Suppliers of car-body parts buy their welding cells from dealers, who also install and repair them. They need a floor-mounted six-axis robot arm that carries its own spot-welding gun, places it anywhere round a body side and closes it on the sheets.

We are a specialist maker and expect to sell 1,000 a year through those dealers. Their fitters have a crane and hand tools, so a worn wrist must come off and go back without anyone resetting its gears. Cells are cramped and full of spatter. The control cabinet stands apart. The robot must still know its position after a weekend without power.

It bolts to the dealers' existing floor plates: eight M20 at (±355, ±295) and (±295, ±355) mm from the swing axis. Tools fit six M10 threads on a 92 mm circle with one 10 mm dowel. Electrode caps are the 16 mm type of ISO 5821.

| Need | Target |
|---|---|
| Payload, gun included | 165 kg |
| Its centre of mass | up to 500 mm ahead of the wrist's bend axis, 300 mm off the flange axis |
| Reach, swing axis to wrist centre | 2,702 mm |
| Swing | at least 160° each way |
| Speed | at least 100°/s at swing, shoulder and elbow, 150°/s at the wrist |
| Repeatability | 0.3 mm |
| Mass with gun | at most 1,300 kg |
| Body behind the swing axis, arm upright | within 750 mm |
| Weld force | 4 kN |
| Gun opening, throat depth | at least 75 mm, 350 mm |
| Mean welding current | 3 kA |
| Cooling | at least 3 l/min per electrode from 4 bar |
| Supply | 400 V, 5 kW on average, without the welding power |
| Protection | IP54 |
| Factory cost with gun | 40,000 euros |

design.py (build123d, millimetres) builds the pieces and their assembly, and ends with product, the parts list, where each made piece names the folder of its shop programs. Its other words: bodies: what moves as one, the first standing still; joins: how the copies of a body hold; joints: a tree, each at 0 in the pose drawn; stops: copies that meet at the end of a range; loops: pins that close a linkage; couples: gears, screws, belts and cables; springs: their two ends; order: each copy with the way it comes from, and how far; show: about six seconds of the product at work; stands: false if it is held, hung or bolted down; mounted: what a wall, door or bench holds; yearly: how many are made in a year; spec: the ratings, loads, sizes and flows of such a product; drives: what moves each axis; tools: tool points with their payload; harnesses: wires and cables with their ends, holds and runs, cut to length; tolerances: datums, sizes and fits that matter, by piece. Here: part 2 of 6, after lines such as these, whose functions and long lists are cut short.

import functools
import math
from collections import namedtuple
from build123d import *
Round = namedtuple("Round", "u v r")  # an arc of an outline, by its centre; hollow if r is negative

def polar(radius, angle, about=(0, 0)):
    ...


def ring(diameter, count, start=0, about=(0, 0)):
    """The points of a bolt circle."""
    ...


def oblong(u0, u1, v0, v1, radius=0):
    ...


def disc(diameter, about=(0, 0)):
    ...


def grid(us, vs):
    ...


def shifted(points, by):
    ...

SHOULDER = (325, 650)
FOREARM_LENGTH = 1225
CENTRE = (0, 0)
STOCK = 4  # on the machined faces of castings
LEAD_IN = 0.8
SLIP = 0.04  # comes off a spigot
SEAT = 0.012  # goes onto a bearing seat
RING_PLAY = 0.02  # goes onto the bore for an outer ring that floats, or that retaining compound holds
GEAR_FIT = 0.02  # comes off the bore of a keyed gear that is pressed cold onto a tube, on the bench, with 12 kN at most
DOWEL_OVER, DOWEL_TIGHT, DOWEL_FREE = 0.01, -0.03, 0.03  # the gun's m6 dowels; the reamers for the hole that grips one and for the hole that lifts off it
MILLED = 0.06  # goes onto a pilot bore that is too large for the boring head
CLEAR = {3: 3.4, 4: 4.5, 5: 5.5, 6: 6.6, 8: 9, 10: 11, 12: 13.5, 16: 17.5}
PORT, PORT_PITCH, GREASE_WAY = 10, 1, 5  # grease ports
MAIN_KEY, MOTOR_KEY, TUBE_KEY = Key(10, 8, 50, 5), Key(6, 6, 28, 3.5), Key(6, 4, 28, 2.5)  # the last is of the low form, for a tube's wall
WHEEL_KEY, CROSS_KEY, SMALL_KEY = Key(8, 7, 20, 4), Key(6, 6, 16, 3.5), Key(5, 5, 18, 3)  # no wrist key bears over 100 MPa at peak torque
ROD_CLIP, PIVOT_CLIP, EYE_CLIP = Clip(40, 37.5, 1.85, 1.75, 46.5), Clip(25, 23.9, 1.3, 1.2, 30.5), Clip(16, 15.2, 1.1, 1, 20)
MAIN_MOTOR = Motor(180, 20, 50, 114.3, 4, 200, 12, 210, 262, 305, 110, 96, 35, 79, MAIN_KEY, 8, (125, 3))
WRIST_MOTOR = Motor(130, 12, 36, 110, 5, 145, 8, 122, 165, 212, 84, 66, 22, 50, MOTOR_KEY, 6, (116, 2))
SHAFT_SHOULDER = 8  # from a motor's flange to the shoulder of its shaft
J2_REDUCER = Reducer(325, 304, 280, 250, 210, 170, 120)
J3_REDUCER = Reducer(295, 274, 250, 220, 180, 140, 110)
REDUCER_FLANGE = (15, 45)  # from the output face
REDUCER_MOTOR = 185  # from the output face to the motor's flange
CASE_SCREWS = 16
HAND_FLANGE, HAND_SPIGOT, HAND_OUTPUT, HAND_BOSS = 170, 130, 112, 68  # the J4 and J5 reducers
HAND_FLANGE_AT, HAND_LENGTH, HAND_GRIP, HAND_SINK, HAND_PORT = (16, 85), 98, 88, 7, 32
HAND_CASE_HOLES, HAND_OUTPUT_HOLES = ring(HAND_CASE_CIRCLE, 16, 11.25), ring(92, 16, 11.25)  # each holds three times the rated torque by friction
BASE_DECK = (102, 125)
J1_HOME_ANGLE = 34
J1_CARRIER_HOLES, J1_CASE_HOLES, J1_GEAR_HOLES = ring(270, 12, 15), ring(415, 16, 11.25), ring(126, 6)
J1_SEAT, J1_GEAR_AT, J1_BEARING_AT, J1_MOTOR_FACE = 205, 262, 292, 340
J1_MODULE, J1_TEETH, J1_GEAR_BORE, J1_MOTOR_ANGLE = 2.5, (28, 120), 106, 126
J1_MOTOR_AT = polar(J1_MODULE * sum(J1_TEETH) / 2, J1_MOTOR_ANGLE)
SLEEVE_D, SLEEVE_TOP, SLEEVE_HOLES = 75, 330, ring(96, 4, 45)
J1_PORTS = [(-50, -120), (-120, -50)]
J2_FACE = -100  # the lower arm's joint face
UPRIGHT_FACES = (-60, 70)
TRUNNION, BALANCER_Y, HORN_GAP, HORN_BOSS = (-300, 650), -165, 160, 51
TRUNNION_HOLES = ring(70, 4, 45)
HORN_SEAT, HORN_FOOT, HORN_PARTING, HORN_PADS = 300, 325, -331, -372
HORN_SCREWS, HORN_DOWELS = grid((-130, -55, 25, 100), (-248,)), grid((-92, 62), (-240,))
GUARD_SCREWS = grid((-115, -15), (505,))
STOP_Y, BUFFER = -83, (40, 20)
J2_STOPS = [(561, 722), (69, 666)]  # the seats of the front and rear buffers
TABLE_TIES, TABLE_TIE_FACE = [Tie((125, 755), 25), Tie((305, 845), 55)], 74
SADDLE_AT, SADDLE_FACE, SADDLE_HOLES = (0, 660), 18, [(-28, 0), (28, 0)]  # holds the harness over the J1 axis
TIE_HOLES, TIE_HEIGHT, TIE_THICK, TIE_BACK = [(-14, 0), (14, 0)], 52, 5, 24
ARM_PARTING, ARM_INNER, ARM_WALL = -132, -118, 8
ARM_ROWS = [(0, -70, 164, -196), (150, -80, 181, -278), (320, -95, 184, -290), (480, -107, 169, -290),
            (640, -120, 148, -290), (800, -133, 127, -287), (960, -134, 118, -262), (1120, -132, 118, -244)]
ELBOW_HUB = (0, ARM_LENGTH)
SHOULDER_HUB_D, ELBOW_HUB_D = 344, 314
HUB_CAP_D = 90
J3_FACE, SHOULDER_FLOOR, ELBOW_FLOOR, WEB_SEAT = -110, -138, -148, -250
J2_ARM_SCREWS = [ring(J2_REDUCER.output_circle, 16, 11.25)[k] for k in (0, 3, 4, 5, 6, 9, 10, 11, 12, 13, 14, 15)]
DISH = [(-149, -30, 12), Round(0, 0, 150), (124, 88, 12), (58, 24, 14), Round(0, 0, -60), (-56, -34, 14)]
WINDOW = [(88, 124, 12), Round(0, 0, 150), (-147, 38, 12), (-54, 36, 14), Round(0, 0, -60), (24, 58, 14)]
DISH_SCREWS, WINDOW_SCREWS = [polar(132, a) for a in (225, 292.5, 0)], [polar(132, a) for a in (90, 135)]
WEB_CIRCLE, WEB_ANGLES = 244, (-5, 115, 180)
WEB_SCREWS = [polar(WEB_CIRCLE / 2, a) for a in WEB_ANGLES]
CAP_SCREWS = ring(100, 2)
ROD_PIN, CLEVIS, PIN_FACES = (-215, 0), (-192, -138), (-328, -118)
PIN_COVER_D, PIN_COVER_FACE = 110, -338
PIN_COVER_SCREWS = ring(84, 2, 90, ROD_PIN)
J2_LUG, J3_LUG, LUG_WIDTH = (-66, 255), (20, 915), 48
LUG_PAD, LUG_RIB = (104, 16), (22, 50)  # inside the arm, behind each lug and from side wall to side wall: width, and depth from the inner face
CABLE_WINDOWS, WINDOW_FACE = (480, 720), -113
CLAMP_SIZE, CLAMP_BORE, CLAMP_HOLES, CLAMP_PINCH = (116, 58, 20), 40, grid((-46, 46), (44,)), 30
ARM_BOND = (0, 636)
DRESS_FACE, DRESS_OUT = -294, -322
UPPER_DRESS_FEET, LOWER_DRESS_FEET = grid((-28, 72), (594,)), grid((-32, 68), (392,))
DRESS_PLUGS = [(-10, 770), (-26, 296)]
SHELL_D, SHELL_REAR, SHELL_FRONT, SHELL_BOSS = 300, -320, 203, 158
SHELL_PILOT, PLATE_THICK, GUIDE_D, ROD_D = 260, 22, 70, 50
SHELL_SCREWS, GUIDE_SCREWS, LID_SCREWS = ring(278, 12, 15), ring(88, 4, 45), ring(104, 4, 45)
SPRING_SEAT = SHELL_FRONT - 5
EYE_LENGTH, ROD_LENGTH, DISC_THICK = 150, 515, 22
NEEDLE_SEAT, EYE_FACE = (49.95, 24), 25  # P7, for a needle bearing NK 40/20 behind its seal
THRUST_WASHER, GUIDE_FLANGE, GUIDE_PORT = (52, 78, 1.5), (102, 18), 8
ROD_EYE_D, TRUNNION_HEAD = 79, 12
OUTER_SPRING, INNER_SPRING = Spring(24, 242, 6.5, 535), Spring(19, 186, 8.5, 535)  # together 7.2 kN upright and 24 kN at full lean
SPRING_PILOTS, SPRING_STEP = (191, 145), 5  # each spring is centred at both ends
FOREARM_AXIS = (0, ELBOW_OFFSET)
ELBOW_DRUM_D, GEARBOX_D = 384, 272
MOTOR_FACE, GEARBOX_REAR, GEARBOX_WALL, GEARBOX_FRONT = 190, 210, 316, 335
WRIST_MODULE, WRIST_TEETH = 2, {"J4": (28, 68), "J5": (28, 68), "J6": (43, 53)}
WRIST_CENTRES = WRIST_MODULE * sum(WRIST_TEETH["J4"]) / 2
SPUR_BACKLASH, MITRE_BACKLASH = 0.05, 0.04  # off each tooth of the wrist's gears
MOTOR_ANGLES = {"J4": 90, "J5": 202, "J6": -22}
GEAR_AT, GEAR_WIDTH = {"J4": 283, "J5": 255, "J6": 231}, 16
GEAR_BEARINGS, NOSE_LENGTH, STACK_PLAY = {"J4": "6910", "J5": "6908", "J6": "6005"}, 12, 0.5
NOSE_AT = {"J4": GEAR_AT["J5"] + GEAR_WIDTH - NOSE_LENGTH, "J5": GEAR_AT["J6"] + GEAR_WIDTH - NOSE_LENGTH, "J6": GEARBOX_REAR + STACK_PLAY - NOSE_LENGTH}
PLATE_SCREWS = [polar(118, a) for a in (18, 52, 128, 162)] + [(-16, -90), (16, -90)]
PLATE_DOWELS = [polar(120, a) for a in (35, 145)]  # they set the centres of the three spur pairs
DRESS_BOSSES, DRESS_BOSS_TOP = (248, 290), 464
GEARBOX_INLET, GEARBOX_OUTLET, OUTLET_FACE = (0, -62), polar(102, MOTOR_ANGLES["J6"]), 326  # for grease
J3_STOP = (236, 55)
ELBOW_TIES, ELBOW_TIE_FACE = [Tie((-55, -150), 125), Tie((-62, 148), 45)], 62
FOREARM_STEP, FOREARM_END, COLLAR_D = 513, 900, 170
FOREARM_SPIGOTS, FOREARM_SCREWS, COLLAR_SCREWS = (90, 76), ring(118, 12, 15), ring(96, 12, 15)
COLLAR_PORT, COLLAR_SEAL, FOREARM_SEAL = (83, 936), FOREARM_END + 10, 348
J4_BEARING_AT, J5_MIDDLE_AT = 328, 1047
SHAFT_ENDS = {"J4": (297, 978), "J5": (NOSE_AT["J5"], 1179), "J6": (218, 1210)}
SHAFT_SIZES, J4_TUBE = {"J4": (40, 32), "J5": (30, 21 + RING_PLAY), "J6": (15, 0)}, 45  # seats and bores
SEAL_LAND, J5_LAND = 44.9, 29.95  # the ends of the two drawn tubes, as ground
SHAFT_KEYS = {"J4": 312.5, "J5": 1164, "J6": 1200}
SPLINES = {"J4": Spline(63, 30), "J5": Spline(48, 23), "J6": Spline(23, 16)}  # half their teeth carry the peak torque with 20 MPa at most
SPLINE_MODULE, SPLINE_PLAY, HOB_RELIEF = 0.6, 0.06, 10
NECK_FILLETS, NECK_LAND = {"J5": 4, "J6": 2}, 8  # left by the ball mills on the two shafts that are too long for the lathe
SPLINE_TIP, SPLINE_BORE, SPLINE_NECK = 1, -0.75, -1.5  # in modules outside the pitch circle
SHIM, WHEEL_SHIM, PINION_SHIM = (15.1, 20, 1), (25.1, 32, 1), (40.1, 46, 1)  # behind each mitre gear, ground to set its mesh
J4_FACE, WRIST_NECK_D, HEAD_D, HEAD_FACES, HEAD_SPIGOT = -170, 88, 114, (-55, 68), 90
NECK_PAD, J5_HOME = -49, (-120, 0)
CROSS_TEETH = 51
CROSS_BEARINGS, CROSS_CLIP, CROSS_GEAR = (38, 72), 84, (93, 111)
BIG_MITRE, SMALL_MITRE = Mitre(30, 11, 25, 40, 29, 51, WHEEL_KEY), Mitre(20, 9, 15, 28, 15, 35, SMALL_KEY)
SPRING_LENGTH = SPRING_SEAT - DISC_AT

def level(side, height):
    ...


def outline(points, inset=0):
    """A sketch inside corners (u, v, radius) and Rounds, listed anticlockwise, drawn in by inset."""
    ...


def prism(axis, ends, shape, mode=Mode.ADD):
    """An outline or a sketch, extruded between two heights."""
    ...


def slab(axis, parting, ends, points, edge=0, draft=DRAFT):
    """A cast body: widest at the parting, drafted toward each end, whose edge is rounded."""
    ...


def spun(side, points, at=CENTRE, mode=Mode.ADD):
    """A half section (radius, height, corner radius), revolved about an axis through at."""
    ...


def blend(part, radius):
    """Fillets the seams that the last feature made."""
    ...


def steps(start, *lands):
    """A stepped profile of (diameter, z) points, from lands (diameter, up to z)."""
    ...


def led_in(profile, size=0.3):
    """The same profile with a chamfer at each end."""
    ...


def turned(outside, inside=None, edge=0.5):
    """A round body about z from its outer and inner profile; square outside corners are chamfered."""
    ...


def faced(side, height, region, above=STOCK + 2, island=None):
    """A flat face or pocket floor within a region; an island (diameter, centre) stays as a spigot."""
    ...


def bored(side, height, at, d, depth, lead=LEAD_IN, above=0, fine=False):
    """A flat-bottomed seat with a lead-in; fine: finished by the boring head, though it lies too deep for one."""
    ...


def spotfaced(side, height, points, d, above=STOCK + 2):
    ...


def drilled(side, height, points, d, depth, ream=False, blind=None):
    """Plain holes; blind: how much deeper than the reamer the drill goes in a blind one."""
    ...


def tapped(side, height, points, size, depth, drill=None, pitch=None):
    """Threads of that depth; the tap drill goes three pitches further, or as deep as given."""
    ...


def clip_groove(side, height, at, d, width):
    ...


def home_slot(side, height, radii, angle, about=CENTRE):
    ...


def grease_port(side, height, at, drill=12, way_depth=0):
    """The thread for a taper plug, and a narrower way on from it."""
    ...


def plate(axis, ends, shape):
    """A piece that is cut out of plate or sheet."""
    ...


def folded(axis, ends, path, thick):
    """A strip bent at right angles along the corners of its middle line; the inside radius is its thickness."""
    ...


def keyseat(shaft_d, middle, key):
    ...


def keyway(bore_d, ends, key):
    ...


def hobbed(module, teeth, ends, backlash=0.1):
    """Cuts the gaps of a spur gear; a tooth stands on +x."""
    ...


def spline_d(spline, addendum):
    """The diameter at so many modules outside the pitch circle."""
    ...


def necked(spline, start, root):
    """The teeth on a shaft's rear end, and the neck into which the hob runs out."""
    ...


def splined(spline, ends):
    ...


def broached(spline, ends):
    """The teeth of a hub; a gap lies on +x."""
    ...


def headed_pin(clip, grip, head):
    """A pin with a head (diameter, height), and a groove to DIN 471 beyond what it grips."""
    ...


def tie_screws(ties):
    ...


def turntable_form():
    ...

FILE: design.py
@functools.cache
def turntable_cores():
    near, far = UPRIGHT_FACES
    with BuildPart() as gear_room:
        spun("Z", [(0, 75), (181, 120), (181, 243, 4), (226, 245, 8), (224, 289, 14), (110, 300, 8), (84, J1_BEARING_AT - 2, 6), (0, J1_BEARING_AT - 2)])
    with BuildPart() as reducer_room:
        spun("Y", [(0, -140), (157, -140), (160, -59), (136, -59), (136, 42, 8), (53, 52, 8), (52, 130), (0, 130)], SHOULDER)
    with BuildPart() as hollow:
        inside = [(71, 316, 12), (234, 304, 8), (244, 276, 8), (309, 274, 12), (313, 397, 54), (538, 512, 71), (575, 602, 71), Round(*SHOULDER, 236), (71, 794, 31)]
        add(slab("Y", 0, (near + 9, far - 9), inside, 6))
        spun("Y", [(0, near), (169, near), (169, -20, 6), (147, -12, 6), (147, far), (0, far)], SHOULDER, Mode.SUBTRACT)
        for x in (96, 178):  # the two windows under the shoulder
            add(slab("Y", 0, [near - 40], oblong(x, x + 68, 345, 450, 14)))
        for angle in (0, 135):
            add(slab("Y", 0, [far + 40], disc(46, polar(201, angle, SHOULDER))))
    return [gear_room.part, reducer_room.part, hollow.part]


def reducer_seat(size, face, at):
    """The seat of a main reducer on the near side, and of its motor on the far side."""
    seat, motor_face = face + REDUCER_FLANGE[1], face + REDUCER_MOTOR
    faced("-Y", seat, disc(size.flange + 5, at), 42)
    bored("-Y", seat, at, size.spigot + MILLED, 22)
    tapped("-Y", seat, ring(size.circle, CASE_SCREWS, 11.25, at), 12, 23)
    faced("+Y", motor_face, disc(330, at))
    bored("+Y", motor_face, at, MAIN_MOTOR.pilot + MILLED, 8)
    tapped("+Y", motor_face, ring(MAIN_MOTOR.circle, 4, 45, at), 12, 23)
    tapped("+Y", motor_face, grease_ports(at), PORT, 12, 42, PORT_PITCH)


def grease_ports(at):
    return ring(208, 2, 0, at)


def make_turntable():
    inner = BALANCER_Y + HORN_GAP
    with BuildPart() as table:
        add(turntable_form())
        add(turntable_cores(), mode=Mode.SUBTRACT)
        faced("-Z", J1_SEAT, disc(560))
        bored("-Z", J1_SEAT, CENTRE, 370 + MILLED, 23)
        tapped("-Z", J1_SEAT, J1_CASE_HOLES, 12, 23)
        faced("-Z", J1_BEARING_AT, disc(190), 4)
        bored("-Z", J1_BEARING_AT, CENTRE, 125 + RING_PLAY, 13)
        bored("-Z", J1_BEARING_AT + 13, CENTRE, 119, 1.5, 0)
        bored("-Z", J1_BEARING_AT + 14.5, CENTRE, 95, 10.5)
        bored("-Z", J1_BEARING_AT + 25, CENTRE, 80, 32, 0)
        faced("+Z", J1_MOTOR_FACE, shifted(oblong(-135, 135, -98, 135, 33), J1_MOTOR_AT), 9)
        bored("+Z", J1_MOTOR_FACE, J1_MOTOR_AT, 84, 72, 0)
        bored("+Z", J1_MOTOR_FACE, J1_MOTOR_AT, MAIN_MOTOR.pilot + MILLED, 8)
        tapped("+Z", J1_MOTOR_FACE, ring(MAIN_MOTOR.circle, 4, 45, J1_MOTOR_AT), 12, 23)
        faced("+Z", HORN_SEAT, oblong(-215, 185, -385, -216, 33), 9)
        tapped("+Z", HORN_SEAT, HORN_SCREWS, 16, 28)
        drilled("+Z", HORN_SEAT, HORN_DOWELS, 10, 16, ream=True, blind=3)
        spotfaced("+Z", 311, J1_PORTS, 20)
        tapped("+Z", 311, J1_PORTS, PORT, 12, 23, PORT_PITCH)
        for x, seat in J2_STOPS:
            faced("-Y", STOP_Y + 22, oblong(x - 38, x + 44, seat, seat + 30, 11), 45)
            tapped("+Z", seat, [(x, STOP_Y)], 8, 18)
        reducer_seat(J2_REDUCER, J2_FACE, SHOULDER)
        faced("-Y", inner, disc(150, TRUNNION))
        trunnion_seat("+Y", inner + HORN_BOSS)
        for tie in TABLE_TIES:
            faced("+Y", TABLE_TIE_FACE, disc(84, tie.at))
        tapped("+Y", TABLE_TIE_FACE, tie_screws(TABLE_TIES), 6, 16)
        faced("+Y", SADDLE_FACE, shifted(oblong(-46, 46, -22, 22, 11), SADDLE_AT), 2)
        tapped("+Y", SADDLE_FACE, shifted(SADDLE_HOLES, SADDLE_AT), 6, 14)
        home_slot("-Z", J1_SEAT, (232, 250), J1_HOME_ANGLE)
        home_slot("-Y", J2_FACE + 8, (162, 186), 270, SHOULDER)
    return table.part


def trunnion_seat(side, height):
    faced(side, height, disc(130, TRUNNION))
    bored(side, height, TRUNNION, 50, HORN_BOSS + 1)
    tapped(side, height, shifted(TRUNNION_HOLES, TRUNNION), 8, 17)


HORN_PAD_ROWS = (563, 650)


@functools.cache
def balancer_horn_form():
    def leg(z, x0, x1, y0, y1):
        return level("Z", z) * outline([(x0, HORN_PARTING), (x0 + 2, y0, 4), (x1 - 2, y0, 4), (x1, HORN_PARTING), (x1 - 2, y1, 4), (x0 + 2, y1, 4)])

    inner = BALANCER_Y - HORN_GAP
    blade = [(-190, 434, 20), (22, 434, 10), (22, 595, 20), (-50, 684, 20), (-228, 684, 25), Round(*TRUNNION, 68), (-208, 462, 40)]
    with BuildPart() as form:
        add(slab("Y", HORN_PARTING, (-354, inner - 2), blade, 3))
        loft([leg(312, -160, 70, -338, -292), leg(446, -186, 18, -352, -322)], ruled=True)
        add(slab("Y", HORN_PARTING, (-341, -222), oblong(-168, 138, HORN_SEAT - 6, HORN_FOOT + 5, 8), 3))
        add(slab("Y", HORN_PARTING, (inner - HORN_BOSS - STOCK, inner + STOCK), disc(108, TRUNNION), 3))
        for z in HORN_PAD_ROWS:
            add(slab("Y", -345, [HORN_PADS - 3], oblong(-228, -112, z - 22, z + 22, 10), 2))
        for at in GUARD_SCREWS:
            add(slab("Y", -345, [HORN_PADS - 3], disc(44, at), 2))
    return form.part


def make_balancer_horn():
    inner = BALANCER_Y - HORN_GAP
    with BuildPart() as horn:
        add(balancer_horn_form())
        trunnion_seat("-Y", inner - HORN_BOSS)
        faced("-Y", HORN_PADS, oblong(-243, 50, 440, 720, 33))
        tapped("-Y", HORN_PADS, grid((-210, -134), HORN_PAD_ROWS), 12, 22)  # for the lifting bracket
        tapped("-Y", HORN_PADS, GUARD_SCREWS, 8, 17)
        faced("+Y", inner, disc(150, TRUNNION))
        faced("-Z", HORN_SEAT, oblong(-215, 185, -385, -180, 33), 7)
        drilled("-Z", HORN_SEAT, HORN_SCREWS, CLEAR[16], 31)
        drilled("-Z", HORN_SEAT, HORN_DOWELS, 10 + DOWEL_FREE, 31, ream=True)
        spotfaced("+Z", HORN_FOOT, HORN_SCREWS, 32)
    return horn.part


def make_cable_guard():
    face = [(-147, 466, 6), (76, 466, 6), (76, 386, 6), (166, 386, 6), (166, 356, 6), (232, 356, 6), (232, 436, 10), (142, 476, 10), (142, 548, 14), (-147, 548, 6)]
    with BuildPart() as guard:
        folded("Z", (340, 560), [(-147, HORN_PADS - 1.5), (42, HORN_PADS - 1.5), (42, -402), (232, -402)], 3)
        prism("Y", (-410, -360), face, Mode.INTERSECT)
        drilled("+Y", HORN_PADS, GUARD_SCREWS, CLEAR[8], 3)
    return guard.part


def make_tie_bracket():
    middle = TIE_BACK + TIE_THICK / 2
    with BuildPart() as bracket:
        folded("X", (-24, 24), [(-12, TIE_THICK / 2), (middle, TIE_THICK / 2), (middle, TIE_HEIGHT + 38)], TIE_THICK)
        drilled("+Z", TIE_THICK, TIE_HOLES, CLEAR[6], TIE_THICK)
        tapped("-Y", TIE_BACK, [(0, TIE_HEIGHT + u) for u, _ in SADDLE_HOLES], 6, TIE_THICK + 2)
    return bracket.part


def make_cable_sleeve():
    length = SLEEVE_TOP - BASE_DECK[0]
    with BuildPart() as sleeve:
        turned(steps(-8, (112, 0), (SLEEVE_D - SLIP, length)), [(78, -8), (65, 0), (65, length - 5), (71, length)], 1)
        drilled("-Z", -8, SLEEVE_HOLES, CLEAR[6], 8)
    return sleeve.part


def make_centre_gear():
    with BuildPart() as gear:
        turned(steps(0, (J1_MODULE * (J1_TEETH[1] + 2), 24)), [(J1_GEAR_BORE, 0), (J1_GEAR_BORE, 10), (254, 10), (270, 24)])
        drilled("+Z", 10, J1_GEAR_HOLES, CLEAR[8], 10)
        hobbed(J1_MODULE, J1_TEETH[1], (0, 24))
    return gear.part


def make_j1_pinion():
    end = MAIN_MOTOR.reach + 1
    with BuildPart() as pinion:
        turned(steps(SHAFT_SHOULDER, (56, end - 28), (J1_MODULE * (J1_TEETH[0] + 2), end)), steps(SHAFT_SHOULDER, (MAIN_MOTOR.shaft, end)))
        keyway(MAIN_MOTOR.shaft, (SHAFT_SHOULDER, end), MAIN_KEY)
        hobbed(J1_MODULE, J1_TEETH[0], (end - 28, end))
    return pinion.part


def end_washer(motor):
    with BuildPart() as washer:
        plate("Z", (0, 4), disc(motor.shaft + 7))
        drilled("+Z", 4, [CENTRE], CLEAR[motor.end_screw], 4)
    return washer.part


def make_large_end_washer():
    return end_washer(MAIN_MOTOR)


def make_small_end_washer():
    return end_washer(WRIST_MOTOR)


# ================================================================ Lower arm
def arm_beam(wall=0):
    """The beam's outside or, with a wall, its hollow: broad chamfers outward, a nearly flat inner face."""
    sections = []
    for z, rear, front, outer in ARM_ROWS:
        bevel = min(42, (ARM_PARTING - outer) / 2)
        section = [(rear, ARM_PARTING), (rear + 4, outer + bevel, 20), (rear + 45, outer, 20), (front - 50, outer, 20), (front - 4, outer + bevel, 20),
                   (front, ARM_PARTING), (front - 1, ARM_INNER, 12), (rear + 1, ARM_INNER, 12)]
        sections.append(level("Z", z) * outline(section, wall))
    with BuildPart() as beam:
        loft(sections)
    return beam.part


LUG_TOP = STOP_Y + BUFFER[0] / 2


def stop_lug(points):
    """It stands on a low foot, into which its root is blended."""
    with BuildPart() as lug:
        prism("Y", (ARM_INNER - 4, ARM_INNER + 1), outline(points, -9))
        add(slab("Y", ARM_INNER, [LUG_TOP], points, 2))
        blend(lug, 8)
    return lug.part


@functools.cache
def lower_arm_form():
    spokes = [Round(*ROD_PIN, 54), (-130, -32, 40), (-58, -36, 10), Round(0, 0, 65), (62, 24, 10), (150, 118, 10), (120, 172, 60), (20, 208, 150), (-110, 172, 150), (-172, 66, 30)]
    with BuildPart() as form:
        add(arm_beam())
        add(slab("Y", ARM_PARTING, (-202, J2_FACE + STOCK), disc(SHOULDER_HUB_D), 6))
        add(slab("Y", ARM_PARTING, (-260, J3_FACE + STOCK), disc(ELBOW_HUB_D, ELBOW_HUB), 8))
        add(slab("Y", ARM_PARTING, [-330], spokes, 4, 1.1))
        add(slab("Y", ARM_PARTING, (PIN_COVER_FACE, PIN_FACES[1] + 3), disc(120, ROD_PIN), 5, 1.1))
        for pocket in (DISH, WINDOW):
            add(slab("Y", -345, [SHOULDER_FLOOR], pocket, 6, 1.1), mode=Mode.SUBTRACT)
        add(slab("Y", -300, [ELBOW_FLOOR], disc(280, ELBOW_HUB), 8), mode=Mode.SUBTRACT)
        for angle in WEB_ANGLES:
            add(slab("Y", ELBOW_FLOOR + 4, [WEB_SEAT - 3], [Round(*polar(r, angle, ELBOW_HUB), 15) for r in (WEB_CIRCLE / 2, 137)]))
        for at in ((-82, 466), (84, 945)):  # bosses for the welding dress, left undrilled
            add(slab("Y", ARM_PARTING, [-294], disc(64, at), 4))
        for at in UPPER_DRESS_FEET + LOWER_DRESS_FEET:
            add(slab("Y", -282, [DRESS_FACE - 3], disc(30, at), 2))
        add(stop_lug(disc(LUG_WIDTH, J2_LUG)))
        (x, z), half = J3_LUG, LUG_WIDTH / 2  # a flat face for the whole buffer, and a buttress that slopes from it toward the rear wall
        add(stop_lug(oblong(-110, x + half, z - half, z + half, 6)).split(Plane((x - 10, LUG_TOP, z), z_dir=(-1, 3, 0)), Keep.BOTTOM))
        for z in CABLE_WINDOWS:
            add(slab("Y", ARM_INNER - 6, [WINDOW_FACE + 3], oblong(-62, 62, z - 62, z + 62, 12), 2))
        add(slab("Y", ARM_INNER - 6, [WINDOW_FACE + 3], disc(26, ARM_BOND), 2))
    return form.part


@functools.cache
def lower_arm_cores():
    with BuildPart() as hollow:
        add(arm_beam(ARM_WALL))
        prism("Y", (-320, -100), [(-200, 120), (-108, 120), Round(0, 0, -161), (108, 120), (200, 120), (200, 1040), (108, 1040), Round(*ELBOW_HUB, -152), (-108, 1040), (-200, 1040)], Mode.INTERSECT)
        for z in CABLE_WINDOWS:
            add(slab("Y", ARM_PARTING - 3, [-60], disc(84, (0, z))))
        (pad, thick), (rib, depth) = LUG_PAD, LUG_RIB
        half = [(-2, pad / 2 + 20), (-thick, pad / 2, 10), (-thick, rib / 2 + 1, 8), (-depth, rib / 2, 8)]
        for _, z in (J2_LUG, J3_LUG):
            prism("X", (-200, 200), shifted(half + [(p[0], -p[1], *p[2:]) for p in reversed(half)], (ARM_INNER, z)), Mode.SUBTRACT)
    with BuildPart() as clevis:
        add(slab("Y", ARM_PARTING, (CLEVIS[0], ARM_PARTING + 20), oblong(-330, -140, -80, 135, 10)))
        prism("Y", (CLEVIS[0] - 1, ARM_INNER + 10), disc(SHOULDER_HUB_D + 1), Mode.SUBTRACT)
        add(lower_arm_form().split(level("Y", CLEVIS[1]), Keep.BOTTOM), mode=Mode.SUBTRACT)
        spun("Y", [(0, -370), (15, -370), (17, -335), (17, -110), (15, -75), (0, -75)], ROD_PIN)
    with BuildPart() as hub:
        spun("Y", [(0, -318), (50, -318, 8), (52, -140, 8), (42, -130, 4), (42, -20), (0, -20)])
        add(slab("Y", -140, [-316], [Round(-132, 3, 23), Round(0, 1, 24)], 8, 1))
    return [hollow.part, clevis.part, hub.part]


def make_lower_arm():
    j3_screws = ring(J3_REDUCER.output_circle, 16, 11.25, ELBOW_HUB)
    with BuildPart() as arm:
        add(lower_arm_form())
        add(lower_arm_cores(), mode=Mode.SUBTRACT)
        for size, face, floor, at, screws in ((J2_REDUCER, J2_FACE, SHOULDER_FLOOR, CENTRE, J2_ARM_SCREWS), (J3_REDUCER, J3_FACE, ELBOW_FLOOR, ELBOW_HUB, j3_screws)):
            faced("+Y", face, disc(390, at))
            bored("+Y", face, at, size.boss + MILLED, 6)
            drilled("+Y", face, screws, CLEAR[16], face - floor - 16)
            spotfaced("-Y", floor + 17, screws, 26, 20)
        bored("+Y", J2_FACE - 6, CENTRE, HUB_CAP_D, 12)
        tapped("+Y", J2_FACE, DISH_SCREWS + WINDOW_SCREWS, 6, 41)
        tapped("-Y", ELBOW_FLOOR, shifted(CAP_SCREWS, ELBOW_HUB), 6, 13)  # blind: the J3 grease lies behind
        faced("+Y", PIN_FACES[1], disc(70, ROD_PIN))
        faced("-Y", PIN_FACES[0], disc(58, ROD_PIN), 11)
        tapped("-Y", PIN_COVER_FACE, PIN_COVER_SCREWS, 5, 12)
        home_slot("+Y", J2_FACE, (152, 176), 270)
        home_slot("+Y", J3_FACE, (142, 162), 135, ELBOW_HUB)
        bored("-Y", PIN_FACES[0], ROD_PIN, 40, CLEVIS[0] - PIN_FACES[0] + 1)
        bored("+Y", PIN_FACES[1], ROD_PIN, 40, PIN_FACES[1] - CLEVIS[1] + 1)
        for z in CABLE_WINDOWS:
            faced("+Y", WINDOW_FACE, oblong(-100, 100, z - 100, z + 100, 33))
        tapped("+Y", WINDOW_FACE, clamp_screws() + [ARM_BOND], 6, 17)
        spotfaced("-Y", WEB_SEAT, shifted(WEB_SCREWS, ELBOW_HUB), 30, 4)
        faced("-Y", WEB_SEAT, disc(272, ELBOW_HUB), 4)
        tapped("-Y", WEB_SEAT, shifted(WEB_SCREWS, ELBOW_HUB), 6, 12)
        spotfaced("-Y", DRESS_FACE, UPPER_DRESS_FEET + LOWER_DRESS_FEET, 32)
        tapped("-Y", DRESS_FACE, UPPER_DRESS_FEET + LOWER_DRESS_FEET, 8, 17)
    return arm.part


def clamp_screws():
    return [(u, z + hand * v) for z in CABLE_WINDOWS for hand in (1, -1) for u, v in CLAMP_HOLES]


def hub_cover(floor, shape, screws, size=6):
    with BuildPart() as cover:
        plate("Y", (floor - 2, floor), shape)
        drilled("+Y", floor, screws, CLEAR[size], 2)
    return cover.part


def make_dish_cover():
    return hub_cover(SHOULDER_FLOOR, outline(DISH, 10), DISH_SCREWS)


def make_window_cover():
    return hub_cover(SHOULDER_FLOOR, outline(WINDOW, 10), WINDOW_SCREWS)


def make_elbow_cover():
    return hub_cover(ELBOW_FLOOR, disc(206), CAP_SCREWS)


def make_pin_cover():
    return hub_cover(PIN_COVER_FACE, disc(PIN_COVER_D, ROD_PIN), PIN_COVER_SCREWS, 5)


def make_elbow_web():
    web = [(-129, -40, 5), (-58, -20, 16), Round(0, 0, 54), (60, -24, 16), (130, -37, 5), Round(0, 0, 133), (134, 14, 5), (56, 20, 16), Round(0, 0, 54), (-12, 60, 10), (-27, 132, 5), Round(0, 0, 133)]
    with BuildPart() as cover:
        plate("Y", (WEB_SEAT - 4, WEB_SEAT), web)
        drilled("+Y", WEB_SEAT, WEB_SCREWS, CLEAR[6], 4)
    return cover.part


def dress_bracket(foot, joggle, tip, face, feet, plug):
    with BuildPart() as bracket:
        folded("X", (-100, 100), [(DRESS_FACE - 1.5, foot), (DRESS_FACE - 1.5, joggle), (DRESS_OUT + 1.5, joggle), (DRESS_OUT + 1.5, tip)], 3)
        prism("Y", (DRESS_OUT - 1, DRESS_FACE + 1), face, Mode.INTERSECT)
        drilled("+Y", DRESS_FACE, feet, CLEAR[8], 3)
        prism("Y", (DRESS_OUT, DRESS_OUT + 3), disc(32, plug), Mode.SUBTRACT)
    return bracket.part


def make_upper_dress_bracket():
    face = [(-51, 580, 8), (-10, 580, 8), (-10, 600, 4), (54, 600, 4), (54, 580, 8), (91, 580, 8), (91, 652, 15), (50, 718, 30), (49, 858, 5), (-51, 858, 5)]
    return dress_bracket(580, 616, 858, face, UPPER_DRESS_FEET, DRESS_PLUGS[0])


def make_lower_dress_bracket():
    face = [(-66, 231, 5), (74, 231, 5), (82, 325, 15), (82, 405, 8), (52, 405, 8), (52, 374, 6), (-16, 374, 6), (-16, 405, 8), (-48, 405, 8), (-66, 360, 10)]
    return dress_bracket(405, 340, 231, face, LOWER_DRESS_FEET, DRESS_PLUGS[1])


def make_harness_clamp():  # one half
    length, width, thick = CLAMP_SIZE
    shape = outline([(-length / 2, 0), (length / 2, 0), (length / 2, width, 10), (-length / 2, width, 10)]) - outline(disc(CLAMP_BORE))
    with BuildPart() as clamp:
        plate("Z", (0, thick), shape)
        drilled("+Z", thick, CLAMP_HOLES, CLEAR[6], thick)
        drilled("-Y", 0, [(CLAMP_PINCH, thick / 2)], CLEAR[6], width)  # two screws across the split draw the halves shut on the rubber bush
        tapped("-Y", 0, [(-CLAMP_PINCH, thick / 2)], 6, 15)
    return clamp.part


# ================================================================ Balancer
@functools.cache
def balancer_shell_form():
    r = SHELL_D / 2
    with BuildPart() as form:
        spun("Z", [(0, SHELL_REAR - 10), (66, SHELL_REAR - 2), (70, SHELL_REAR + 2, 3), (r, SHELL_REAR + 19, 22), (r, SHELL_FRONT + 2), (120, SHELL_FRONT + 7), (0, SHELL_FRONT + 7)])
        spun("X", [(0, -SHELL_BOSS - 6), (45, -SHELL_BOSS - 2), (50, -130), (50, 130), (45, SHELL_BOSS + 2), (0, SHELL_BOSS + 6)])
        add(slab("Y", 120, [r + 2], oblong(-45, 45, -62, -28, 6), 2))  # a plain pad
    return form.part


@functools.cache
def balancer_shell_cores():
    with BuildPart() as room:
        spun("Z", [(0, SHELL_REAR - 75), (40, SHELL_REAR - 68), (40, SHELL_REAR + 13), (76, SHELL_REAR + 13, 20), (142, SHELL_REAR + 26, 14), (142, SHELL_FRONT - 62, 20),
                   (127, SHELL_FRONT - 32, 10), (127, SHELL_FRONT + 70), (0, SHELL_FRONT + 100)])
        for ends in ((-150, -128), (128, 150)):
            prism("X", ends, disc(80), Mode.SUBTRACT)
    return [room.part]


def make_balancer_shell():
    with BuildPart() as shell:
        add(balancer_shell_form())
        add(balancer_shell_cores(), mode=Mode.SUBTRACT)
        faced("+Z", SHELL_FRONT, disc(360), 9)
        bored("+Z", SHELL_FRONT, CENTRE, SHELL_PILOT, 7)
        tapped("+Z", SHELL_FRONT, SHELL_SCREWS, 8, 20)
        faced("-Z", SHELL_REAR, disc(180))
        tapped("-Z", SHELL_REAR, LID_SCREWS, 6, 16)
        for side, height in (("+X", SHELL_BOSS), ("-X", -SHELL_BOSS)):
            faced(side, height, disc(130), 9)
            bored(side, height, CENTRE, *NEEDLE_SEAT)
    return shell.part


def make_balancer_plate():
    rear, front = SPRING_SEAT - SPRING_STEP - 10, SHELL_FRONT + PLATE_THICK
    with BuildPart() as end:
        turned(steps(rear, (SPRING_PILOTS[1], SPRING_SEAT - SPRING_STEP), (SPRING_PILOTS[0], SPRING_SEAT), (SHELL_PILOT - 0.2, SHELL_FRONT), (SHELL_D, front - 4)) + [(SHELL_D - 8, front)],
               steps(rear, (GUIDE_D, front)), LEAD_IN)
        spotfaced("+Z", front - 9, SHELL_SCREWS, 14, 9)
        drilled("+Z", front - 9, SHELL_SCREWS, CLEAR[8], PLATE_THICK - 9)
        tapped("+Z", front, GUIDE_SCREWS, 6, 15)
    return end.part


def make_rod_guide():
    (flange, thick), (_, wiper, width) = GUIDE_FLANGE, SEAL_SIZES["Rod"]
    with BuildPart() as guide:
        turned(steps(-100, (GUIDE_D - 4, -38), (GUIDE_D - SLIP, 0), GUIDE_FLANGE), steps(-100, (ROD_D, thick - width), (wiper, thick)), LEAD_IN)
        drilled("+Z", thick, GUIDE_SCREWS, CLEAR[6], thick)
        grease_port("+X", flange / 2, (0, GUIDE_PORT), way_depth=28)
    return guide.part


ROD_THREADS = [(-42, -6), (ROD_LENGTH + 6, ROD_LENGTH + 48)]


def make_balancer_rod():
    (a, b), (c, d) = ROD_THREADS
    with BuildPart() as rod:
        turned(steps(a, (24, b), (19.5, 0), (ROD_D - SLIP, ROD_LENGTH), (19.5, c), (24, d)), edge=LEAD_IN)
    return rod.part


def make_spring_disc():
    with BuildPart() as spring_disc:
        turned([(90, -DISC_THICK)] + steps(-12, (250, 0), (SPRING_PILOTS[0], SPRING_STEP), (SPRING_PILOTS[1], SPRING_STEP + 8)), steps(-DISC_THICK, (24.5, 0), (ROD_D, SPRING_STEP + 8)), LEAD_IN)
    return spring_disc.part


@functools.cache
def rod_eye_form():
    with BuildPart() as form:
        add(slab("Y", 0, (-28, 28), disc(ROD_EYE_D)))
        spun("X", [(0, -EYE_LENGTH - 5), (29, -EYE_LENGTH - 3), (29, -85, 30), (22, -62, 30), (22, -20), (0, -20)])
    return form.part


def make_rod_eye():
    with BuildPart() as eye:
        add(rod_eye_form())
        faced("+Y", EYE_FACE, disc(110))
        faced("-Y", -EYE_FACE, disc(110))
        bored("+Y", EYE_FACE, CENTRE, 45, 56, 0)
        bored("+Y", EYE_FACE, CENTRE, *NEEDLE_SEAT)
        bored("-Y", -EYE_FACE, CENTRE, *NEEDLE_SEAT)
        grease_port("+Z", ROD_EYE_D / 2, CENTRE, 11, 19)
        faced("-X", -EYE_LENGTH, disc(100))
        tapped("-X", -EYE_LENGTH, [CENTRE], 24, 48)
    return eye.part


def make_rod_pin():
    return headed_pin(ROD_CLIP, PIN_FACES[1] - PIN_FACES[0], (56, 7))

def make_trunnion_pin():
    shoulder = HORN_BOSS + HORN_GAP - SHELL_BOSS - 1
    tip = shoulder + NEEDLE_SEAT[1]
    with BuildPart() as pin:
        turned([(84, -TRUNNION_HEAD), (90, -9)] + steps(-9, (90, 0), (50 - SLIP, shoulder), (40 - SLIP, tip))[1:], edge=LEAD_IN)
        grease_port("-Z", -TRUNNION_HEAD, CENTRE, 46)
        drilled("+Z", tip, [CENTRE], GREASE_WAY, 43)
        spotfaced("-Z", -5, TRUNNION_HOLES, 14, 7)
        drilled("-Z", -5, TRUNNION_HOLES, CLEAR[8], 5)
    return pin.part


def make_balancer_lid():
    with BuildPart() as lid:
        plate("Z", (SHELL_REAR - 3, SHELL_REAR), disc(126))
        drilled("+Z", SHELL_REAR, LID_SCREWS, CLEAR[6], 3)
    return lid.part


def coil(spring, length):
    with BuildPart() as tube:
        with BuildSketch():
            Circle(spring.outer / 2)
            Circle(spring.outer / 2 - spring.wire, mode=Mode.SUBTRACT)
        extrude(amount=length)
    return tube.part


def make_outer_spring():
    return coil(OUTER_SPRING, SPRING_LENGTH)


def make_inner_spring():
    return coil(INNER_SPRING, SPRING_LENGTH - 2 * SPRING_STEP)


# ================================================================ Elbow housing and forearm
@functools.cache
def elbow_housing_form():
    drum, box, motor_face = ELBOW_DRUM_D / 2, GEARBOX_D / 2, J3_FACE + REDUCER_MOTOR
    neck = [(120, J3_STOP[1] - 6, 10), (270, J3_STOP[1] - 6, 10), (270, 104, 10), (224, 104, 8), (224, 190, 10), (30, 190, 10)]
    with BuildPart() as bulge:  # round the J6 pinion
        add(slab("Y", 0, [160], oblong(MOTOR_FACE, OUTLET_FACE, 190, 340)))
        prism("X", (GEARBOX_REAR - 3, GEARBOX_FRONT), disc(118, polar(WRIST_CENTRES, MOTOR_ANGLES["J6"], FOREARM_AXIS)), Mode.INTERSECT)
    with BuildPart() as form:
        spun("Y", [(0, J3_FACE + 5), (162, J3_FACE + 5, 4), (drum - 2, -72, 30), (drum, 0), (drum - 2, 56, 14), (138, 58, 6), (134, motor_face + STOCK), (0, motor_face + STOCK)])
        spun("X", [(0, GEARBOX_REAR + 2), (box, GEARBOX_REAR + 6), (box - 1, GEARBOX_FRONT - 12, 6), (80, GEARBOX_FRONT - 3), (76, GEARBOX_FRONT + 2), (0, GEARBOX_FRONT + 10)], FOREARM_AXIS)
        loft([level("X", x) * outline([(-90, 193.5), (90, 193.5), Round(*FOREARM_AXIS, box)], inset) for x, inset in ((GEARBOX_REAR - STOCK, 0.5), (GEARBOX_REAR + 12, 1))], ruled=True)
        add(slab("Y", 0, (-106, 52), neck, 6))
        add(slab("Y", 0, (-70, 48), [(150, 84, 14), (316, 84, 14), (316, 230, 14), (220, 230, 14), (220, 170, 6), (150, 170, 14)], 8))
        add(slab("Y", 0, (-26, 26), [(140, -110, 10), (318, 72, 10), (300, 110, 10), (140, 110, 10)], 6))  # the keel
        add(slab("Y", 0, (-12, 12), [(296, 140, 5), (322, 132, 5), (328, 200, 5), (296, 200, 5)], 3))
        add(bulge.part)
        for x in DRESS_BOSSES:
            add(slab("Y", 0, (-14, 60), oblong(x - 15, x + 15, 390, DRESS_BOSS_TOP, 6), 3))
        for tie in ELBOW_TIES:
            add(slab("Y", 30, [ELBOW_TIE_FACE + STOCK], disc(56, tie.at), 2))
    return form.part


def pinion_room(axis):
    return WRIST_MODULE * (WRIST_TEETH[axis][0] + 4)


@functools.cache
def elbow_housing_cores():
    with BuildPart() as reducer_room:
        spun("Y", [(0, -150), (142, -150), (145, -69), (121, -69), (121, 32, 8), (53, 42, 8), (52, 120), (0, 120)])
    lobes = [Round(*polar(WRIST_CENTRES, angle, FOREARM_AXIS), pinion_room(axis) / 2 + 2) for axis, angle in MOTOR_ANGLES.items()]
    with BuildPart() as gear_room:
        prism("X", (GEARBOX_REAR - 50, GEARBOX_WALL - 3), lobes)
        spun("X", [(0, GEARBOX_WALL - 4), (41, GEARBOX_WALL - 4), (41, GEARBOX_FRONT + 50), (0, GEARBOX_FRONT + 58)], FOREARM_AXIS)
    with BuildPart() as hollow:
        add(slab("Y", 0, [-96], [(140, 62, 8), (214, 62, 10), (214, 178, 10), (42, 178, 8)], 5))
        prism("Y", (-100, 40), disc(320), Mode.SUBTRACT)
        add(slab("Y", 0, (-24, 36), [Round(0, 0, 179), (186, 60, 12), (258, 60, 10), (258, 98, 8), (300, 98, 10), (300, 196, 10), (232, 196, 10), (222, 176, 10)], 8))
        prism("Y", (-30, 40), disc(268), Mode.SUBTRACT)
        for angle in (60, 195, 305):
            add(slab("Y", 0, [96], disc(36, polar(157, angle))))
    return [reducer_room.part, gear_room.part, hollow.part]


def make_elbow_housing():
    with BuildPart() as housing:
        add(elbow_housing_form())
        add(elbow_housing_cores(), mode=Mode.SUBTRACT)
        reducer_seat(J3_REDUCER, J3_FACE, CENTRE)
        for tie in ELBOW_TIES:
            faced("+Y", ELBOW_TIE_FACE, disc(80, tie.at), 14)
        tapped("+Y", ELBOW_TIE_FACE, tie_screws(ELBOW_TIES), 6, 16)
        faced("-X", GEARBOX_REAR, oblong(-180, 180, 194, 480, 33), 5)
        tapped("-X", GEARBOX_REAR, shifted(PLATE_SCREWS, FOREARM_AXIS), 8, 17)
        drilled("-X", GEARBOX_REAR, shifted(PLATE_DOWELS, FOREARM_AXIS), 10, 14, ream=True, blind=3)
        spotfaced("-X", GEARBOX_WALL, shifted(FOREARM_SCREWS, FOREARM_AXIS), 26)
        faced("+X", GEARBOX_FRONT, disc(200, FOREARM_AXIS), 7)
        bored("+X", GEARBOX_FRONT, FOREARM_AXIS, FOREARM_SPIGOTS[0], 23)
        drilled("+X", GEARBOX_FRONT, shifted(FOREARM_SCREWS, FOREARM_AXIS), CLEAR[12], GEARBOX_FRONT - GEARBOX_WALL)
        spotfaced("+X", OUTLET_FACE, shifted([GEARBOX_OUTLET], FOREARM_AXIS), 20)
        tapped("+X", OUTLET_FACE, shifted([GEARBOX_OUTLET], FOREARM_AXIS), PORT, 11, 16, PORT_PITCH)
        spotfaced("-Z", J3_STOP[1], [(J3_STOP[0], STOP_Y)], 46)
        tapped("-Z", J3_STOP[1], [(J3_STOP[0], STOP_Y)], 8, 18)
        tapped("+Z", DRESS_BOSS_TOP, grid(DRESS_BOSSES, (5, 45)), 8, 16)  # for the bracket of the welding dress
        home_slot("-Y", J3_FACE + 5, (146, 172), 135)
    return housing.part


def motor_centres():
    return [polar(WRIST_CENTRES, angle) for angle in MOTOR_ANGLES.values()]


def motor_plate_shape():
    with BuildSketch() as shape:
        Circle(GEARBOX_D / 2)
        with Locations(*motor_centres()):
            RectangleRounded(WRIST_MOTOR.square, WRIST_MOTOR.square, 10)
        with Locations((0, motor_centres()[1][1] - WRIST_MOTOR.square / 2)):
            Rectangle(GEARBOX_D, 50, align=(Align.CENTER, Align.MAX), mode=Mode.SUBTRACT)
        fillet([v for v in shape.vertices() if abs(math.hypot(v.X, v.Y) - GEARBOX_D / 2) < 0.01 and v.Y > 1], 11)
    return shape.sketch


def make_motor_plate():
    thick, ring_d = GEARBOX_REAR - MOTOR_FACE, BEARING_SIZES[GEAR_BEARINGS["J6"]][1]
    with BuildPart() as motor_plate:
        plate("X", (MOTOR_FACE, GEARBOX_REAR), motor_plate_shape())
        for axis, at in zip(MOTOR_ANGLES, motor_centres()):
            bored("-X", MOTOR_FACE, at, pinion_room(axis), thick + 0.5, 0)
            bored("-X", MOTOR_FACE, at, WRIST_MOTOR.pilot + MILLED, 6)
        tapped("-X", MOTOR_FACE, [p for at in motor_centres() for p in ring(WRIST_MOTOR.circle, 4, 45, at)], 8, 15, 17)
        spotfaced("-X", MOTOR_FACE + 9, PLATE_SCREWS, 14, 9)
        drilled("-X", MOTOR_FACE + 9, PLATE_SCREWS, CLEAR[8], thick - 9)
        tapped("-X", MOTOR_FACE, [GEARBOX_INLET], PORT, thick + 3, thick + 4, PORT_PITCH)
        drilled("-X", MOTOR_FACE, PLATE_DOWELS, 10 + DOWEL_FREE, thick, ream=True)
        bored("+X", GEARBOX_REAR, CENTRE, ring_d + RING_PLAY, NOSE_LENGTH)
        bored("+X", GEARBOX_REAR - NOSE_LENGTH, CENTRE, ring_d - 6, 1, 0)
    return motor_plate.part


@functools.cache
def forearm_form():
    rear, front = GEARBOX_FRONT, FOREARM_END
    with BuildPart() as form:
        spun("Z", [(0, rear - 20), (48, rear - 15), (48, rear - 7, 3), (73, rear - 3), (73, FOREARM_STEP, 3), (66, FOREARM_STEP + 7, 3), (60, front + 3),
                   (41, front + 6, 3), (41, front + 11), (0, front + 15)])
    return form.part


@functools.cache
def forearm_cores():
    rear, front = GEARBOX_FRONT, FOREARM_END
    with BuildPart() as bore:
        spun("Z", [(0, rear - 84), (25, rear - 79), (25, rear + 26, 6), (46, rear + 44, 12), (64, rear + 54, 12), (64, FOREARM_STEP - 14, 12), (57, FOREARM_STEP + 2, 12),
                   (52, front - 48, 12), (36, front - 32, 12), (27, front - 8, 12), (27, front + 75), (0, front + 80)])
    return [bore.part]


def make_forearm():
    rear, front = GEARBOX_FRONT, FOREARM_END
    with BuildPart() as forearm:
        add(forearm_form())
        add(forearm_cores(), mode=Mode.SUBTRACT)
        for side, shoulder, end, spigot in zip(("-Z", "+Z"), (rear, front), (rear - 12, front + 8), FOREARM_SPIGOTS):
            faced(side, end, disc(130))
            faced(side, shoulder, disc(160), abs(end - shoulder), (spigot - SLIP, CENTRE))
        (_, ring_d, ring_width), (_, seal_d, seal_width) = BEARING_SIZES["6908"], SEAL_SIZES["Collar"]
        shoulder = J4_BEARING_AT + ring_width
        bored("-Z", rear - 12, CENTRE, ring_d + RING_PLAY, shoulder - rear + 12)
        bored("-Z", shoulder, CENTRE, seal_d, FOREARM_SEAL + seal_width - shoulder)
        tapped("-Z", rear, FOREARM_SCREWS, 12, 27)
        tapped("+Z", front, COLLAR_SCREWS, 10, 21)
    return forearm.part


COLLAR_END = FOREARM_LENGTH + J4_FACE - HAND_FLANGE_AT[1]


def make_collar():
    _, seal_d, seal_width = SEAL_SIZES["Collar"]
    with BuildPart() as collar:
        turned(steps(FOREARM_END, (COLLAR_D, COLLAR_END)),
               steps(FOREARM_END, (FOREARM_SPIGOTS[1], COLLAR_SEAL), (seal_d, COLLAR_SEAL + seal_width), (J4_TUBE + 4, FOREARM_END + 20), (122, COLLAR_END - 15), (HAND_SPIGOT, COLLAR_END)), 1)
        drilled("-Z", FOREARM_END, COLLAR_SCREWS, CLEAR[10], 20)
        tapped("+Z", COLLAR_END, HAND_CASE_HOLES, 6, 17)
        spotfaced("+X", COLLAR_PORT[0], [(0, COLLAR_PORT[1])], 20)
        tapped("+X", COLLAR_PORT[0], [(0, COLLAR_PORT[1])], PORT, 12, 24, PORT_PITCH)
    return collar.part


# ================================================================ Wrist drives
def wrist_pinion(axis):
    teeth, seat, start = WRIST_TEETH[axis][0], WRIST_MOTOR.reach + 1, GEAR_AT[axis] - MOTOR_FACE - 1
    end = max(start + GEAR_WIDTH + 2, seat)
    bore = [(WRIST_MOTOR.shaft, seat)] + [(31, end)] * (end > seat)
    with BuildPart() as pinion:
        turned(steps(SHAFT_SHOULDER, (42, start), (WRIST_MODULE * (teeth + 2), end)), steps(SHAFT_SHOULDER, *bore))
        keyway(WRIST_MOTOR.shaft, (SHAFT_SHOULDER, seat), MOTOR_KEY)
        hobbed(WRIST_MODULE, teeth, (start, end), SPUR_BACKLASH)
    return pinion.part


def make_j4_pinion():
    return wrist_pinion("J4")


def make_j5_pinion():
    return wrist_pinion("J5")


def make_j6_pinion():
    return wrist_pinion("J6")


def wheel_teeth(teeth, ends):
    """The teeth of a wheel, and two threads for its puller."""
    hobbed(WRIST_MODULE, teeth, ends, SPUR_BACKLASH)
    tapped("-Z", ends[0], ring(WRIST_MODULE * teeth - 22, 2, 90), 6, ends[1] - ends[0] + 2)


def gear_outside(axis, boss):
    """From the nose, which carries a bearing's inner ring against a shoulder, over a boss to the teeth."""
    seat, nose, teeth = BEARING_SIZES[GEAR_BEARINGS[axis]][0], NOSE_AT[axis] + NOSE_LENGTH, WRIST_TEETH[axis][1]
    return steps(NOSE_AT[axis], (seat + SEAT, nose), (seat + 5, nose + 1), (boss, GEAR_AT[axis]), (WRIST_MODULE * (teeth + 2), GEAR_AT[axis] + GEAR_WIDTH))


def splined_gear(axis, boss, ahead):
    """It lifts off by hand; the bearing of the gear ahead slides in a recess of its front face."""
    start, floor, end, ring_d = NOSE_AT[axis], NOSE_AT[ahead], GEAR_AT[axis] + GEAR_WIDTH, BEARING_SIZES[GEAR_BEARINGS[ahead]][1]
    bore = spline_d(SPLINES[axis], SPLINE_BORE)
    with BuildPart() as gear:
        turned(gear_outside(axis, boss), [(bore, start), (bore, floor - 3), (bore + 6, floor - 1), *steps(floor - 1, (ring_d - 6, floor), (ring_d + RING_PLAY, end))])
        broached(SPLINES[axis], (start, floor - 1))
        wheel_teeth(WRIST_TEETH[axis][1], (GEAR_AT[axis], end))
    return gear.part


def make_j4_gear():
    """It draws out to the rear with its shaft and both bearings, and so bares the forearm's screws."""
    seat, ends = SHAFT_SIZES["J4"][0], (NOSE_AT["J4"], J4_BEARING_AT)
    with BuildPart() as gear:
        turned(gear_outside("J4", 66) + steps(GEAR_AT["J4"] + GEAR_WIDTH, (58, ends[1] - 1), (seat + 5, ends[1])), steps(ends[0], (seat - GEAR_FIT, ends[1])))
        keyway(seat, ends, TUBE_KEY)
        wheel_teeth(WRIST_TEETH["J4"][1], (GEAR_AT["J4"], GEAR_AT["J4"] + GEAR_WIDTH))
    return gear.part


def make_j5_gear():
    return splined_gear("J5", 84, "J4")


def make_j6_gear():
    return splined_gear("J6", 68, "J5")


def make_cross_gear():
    """A stud in the end of its shaft draws it on cold, with 8 kN."""
    with BuildPart() as gear:
        turned(steps(CROSS_GEAR[0], (WRIST_MODULE * (CROSS_TEETH + 2), CROSS_GEAR[1])), steps(CROSS_GEAR[0], (20, CROSS_GEAR[1])))
        keyway(20, CROSS_GEAR, CROSS_KEY)
        wheel_teeth(CROSS_TEETH, CROSS_GEAR)
    return gear.part


def make_j4_shaft():
    """Its spline passes under both seals without touching; a cone then leads their lips onto the tube, which is ground where they run."""
    (seat, bore), (start, end), spline = SHAFT_SIZES["J4"], SHAFT_ENDS["J4"], SPLINES["J4"]
    shoulder, cone, neck = J4_BEARING_AT + BEARING_SIZES["6908"][2], end - spline.length - HOB_RELIEF, spline_d(spline, SPLINE_NECK)
    body = steps(start, (seat + SEAT, shoulder), (SEAL_LAND, FOREARM_SEAL + 14), (J4_TUBE, COLLAR_SEAL - 7), (SEAL_LAND, cone - 4))
    nose = [(J4_TUBE - 3, cone), *steps(cone, (neck, end - spline.length), (spline_d(spline, SPLINE_TIP), end - 2)), (neck, end)]
    with BuildPart() as shaft:
        turned(body + nose, steps(start, (bore, end)))
        keyseat(seat, SHAFT_KEYS["J4"], TUBE_KEY)
        splined(spline, (end - spline.length, end))
    return shaft.part


def make_j5_shaft():
    """Ground at the rear for its spline, and at the front for its middle bearing and its mitre pinion."""
    (d, bore), (start, end), spline = SHAFT_SIZES["J5"], SHAFT_ENDS["J5"], SPLINES["J5"]
    with BuildPart() as shaft:
        turned(led_in(steps(start, (J5_LAND, start + spline.length), (d, J5_MIDDLE_AT), (J5_LAND, end))), steps(start, (bore, end)), edge=0)
        keyseat(d, SHAFT_KEYS["J5"], TUBE_KEY)
        necked(spline, start, NECK_FILLETS["J5"])
    return shaft.part


def make_j6_shaft():
    """Located beside its mitre gear; its steady bearings and its spline float."""
    (d, _), (start, end), spline = SHAFT_SIZES["J6"], SHAFT_ENDS["J6"], SPLINES["J6"]
    with BuildPart() as shaft:
        turned(led_in(steps(start, (d - SLIP, SHAFT_ENDS["J5"][1]), (d + SEAT, end))), edge=0)
        keyseat(d, SHAFT_KEYS["J6"], SMALL_KEY)
        necked(spline, start, NECK_FILLETS["J6"])
        tapped("+Z", end, [CENTRE], 5, 12)
    return shaft.part


def key_middle(mitre):
    return (mitre.front + mitre.back) / 2


def make_cross_shaft():
    with BuildPart() as shaft:
        turned(steps(SMALL_MITRE.front, (SMALL_MITRE.bore + SEAT, SMALL_MITRE.back + SHIM[2]), (25 + SEAT, CROSS_BEARINGS[0] + 12), (30, CROSS_BEARINGS[1]),
                     (25 + SEAT, CROSS_GEAR[0]), (20 + SEAT, CROSS_GEAR[1]), (19, CROSS_GEAR[1] + 1.3), (20 - SLIP, CROSS_GEAR[1] + 3.3)), edge=0.2)  # groove to DIN 471
        keyseat(SMALL_MITRE.bore, key_middle(SMALL_MITRE), SMALL_KEY)
        keyseat(20, sum(CROSS_GEAR) / 2, CROSS_KEY)
        tapped("-Z", SMALL_MITRE.front, [CENTRE], 5, 12)
        tapped("+Z", CROSS_GEAR[1] + 3.3, [CENTRE], 6, 14)
    return shaft.part


# ================================================================ Wrist
@functools.cache
def wrist_body_form():
    with BuildPart() as form:
        spun("Y", [(0, HEAD_FACES[0] - 3), (HEAD_D / 2 - 1, HEAD_FACES[0] - 3), (HEAD_D / 2, 0, 100), (HEAD_D / 2 - 1.3, HEAD_FACES[1] + 3), (37, HEAD_FACES[1] + 3, 3), (36, HEAD_SPIGOT + 3),
                   (0, HEAD_SPIGOT + 3)])
        spun("X", [(0, J4_FACE - 9), (HAND_OUTPUT / 2, J4_FACE - 3), (HAND_OUTPUT / 2, J4_FACE + 24, 4), (WRIST_NECK_D / 2, J4_FACE + 30, 8), (WRIST_NECK_D / 2, 0), (0, 0)])
        blend(form, 6)
        add(slab("Y", 0, (-9, 9), oblong(J4_FACE + 4, J4_FACE + 20, 45, 66, 4), 2))  # two lugs on the flange
        add(slab("Y", -45, [-63], oblong(J4_FACE + 4, J4_FACE + 20, -12, 12, 4), 2))
        add(slab("Y", -36, [NECK_PAD], shifted(oblong(-11, 24, -11, 11, 4), J5_HOME), 2))
    return form.part


@functools.cache
def wrist_body_cores():
    with BuildPart() as room:
        spun("X", [(0, J4_FACE - 54), (29, J4_FACE - 49), (29, J4_FACE + 30, 10), (33, J4_FACE + 42, 10), (33, -72, 6), (28, -62), (28, -38), (35, -36, 4), (35, 24), (30, 30), (30, 99), (0, 104)])
        spun("Y", [(0, -100), (29, -100), (30, -47), (37, -44), (37, 31, 5), (0, 31)])
    return [room.part]


def cross_shaft_seat(at, shoulder, spigot):
    """A spigot for the gear cheek, bored for two bearings 6005 and their circlip to DIN 472."""
    faced("+Y", HEAD_SPIGOT, disc(110, at))
    faced("+Y", shoulder, disc(200, at), HEAD_SPIGOT - shoulder, (spigot, at))
    bored("+Y", HEAD_SPIGOT, at, 44, HEAD_SPIGOT - 28, 0)
    bored("+Y", HEAD_SPIGOT, at, 47 + RING_PLAY, HEAD_SPIGOT - CROSS_BEARINGS[0])
    clip_groove("+Y", CROSS_CLIP, at, 49.5, 1.85)
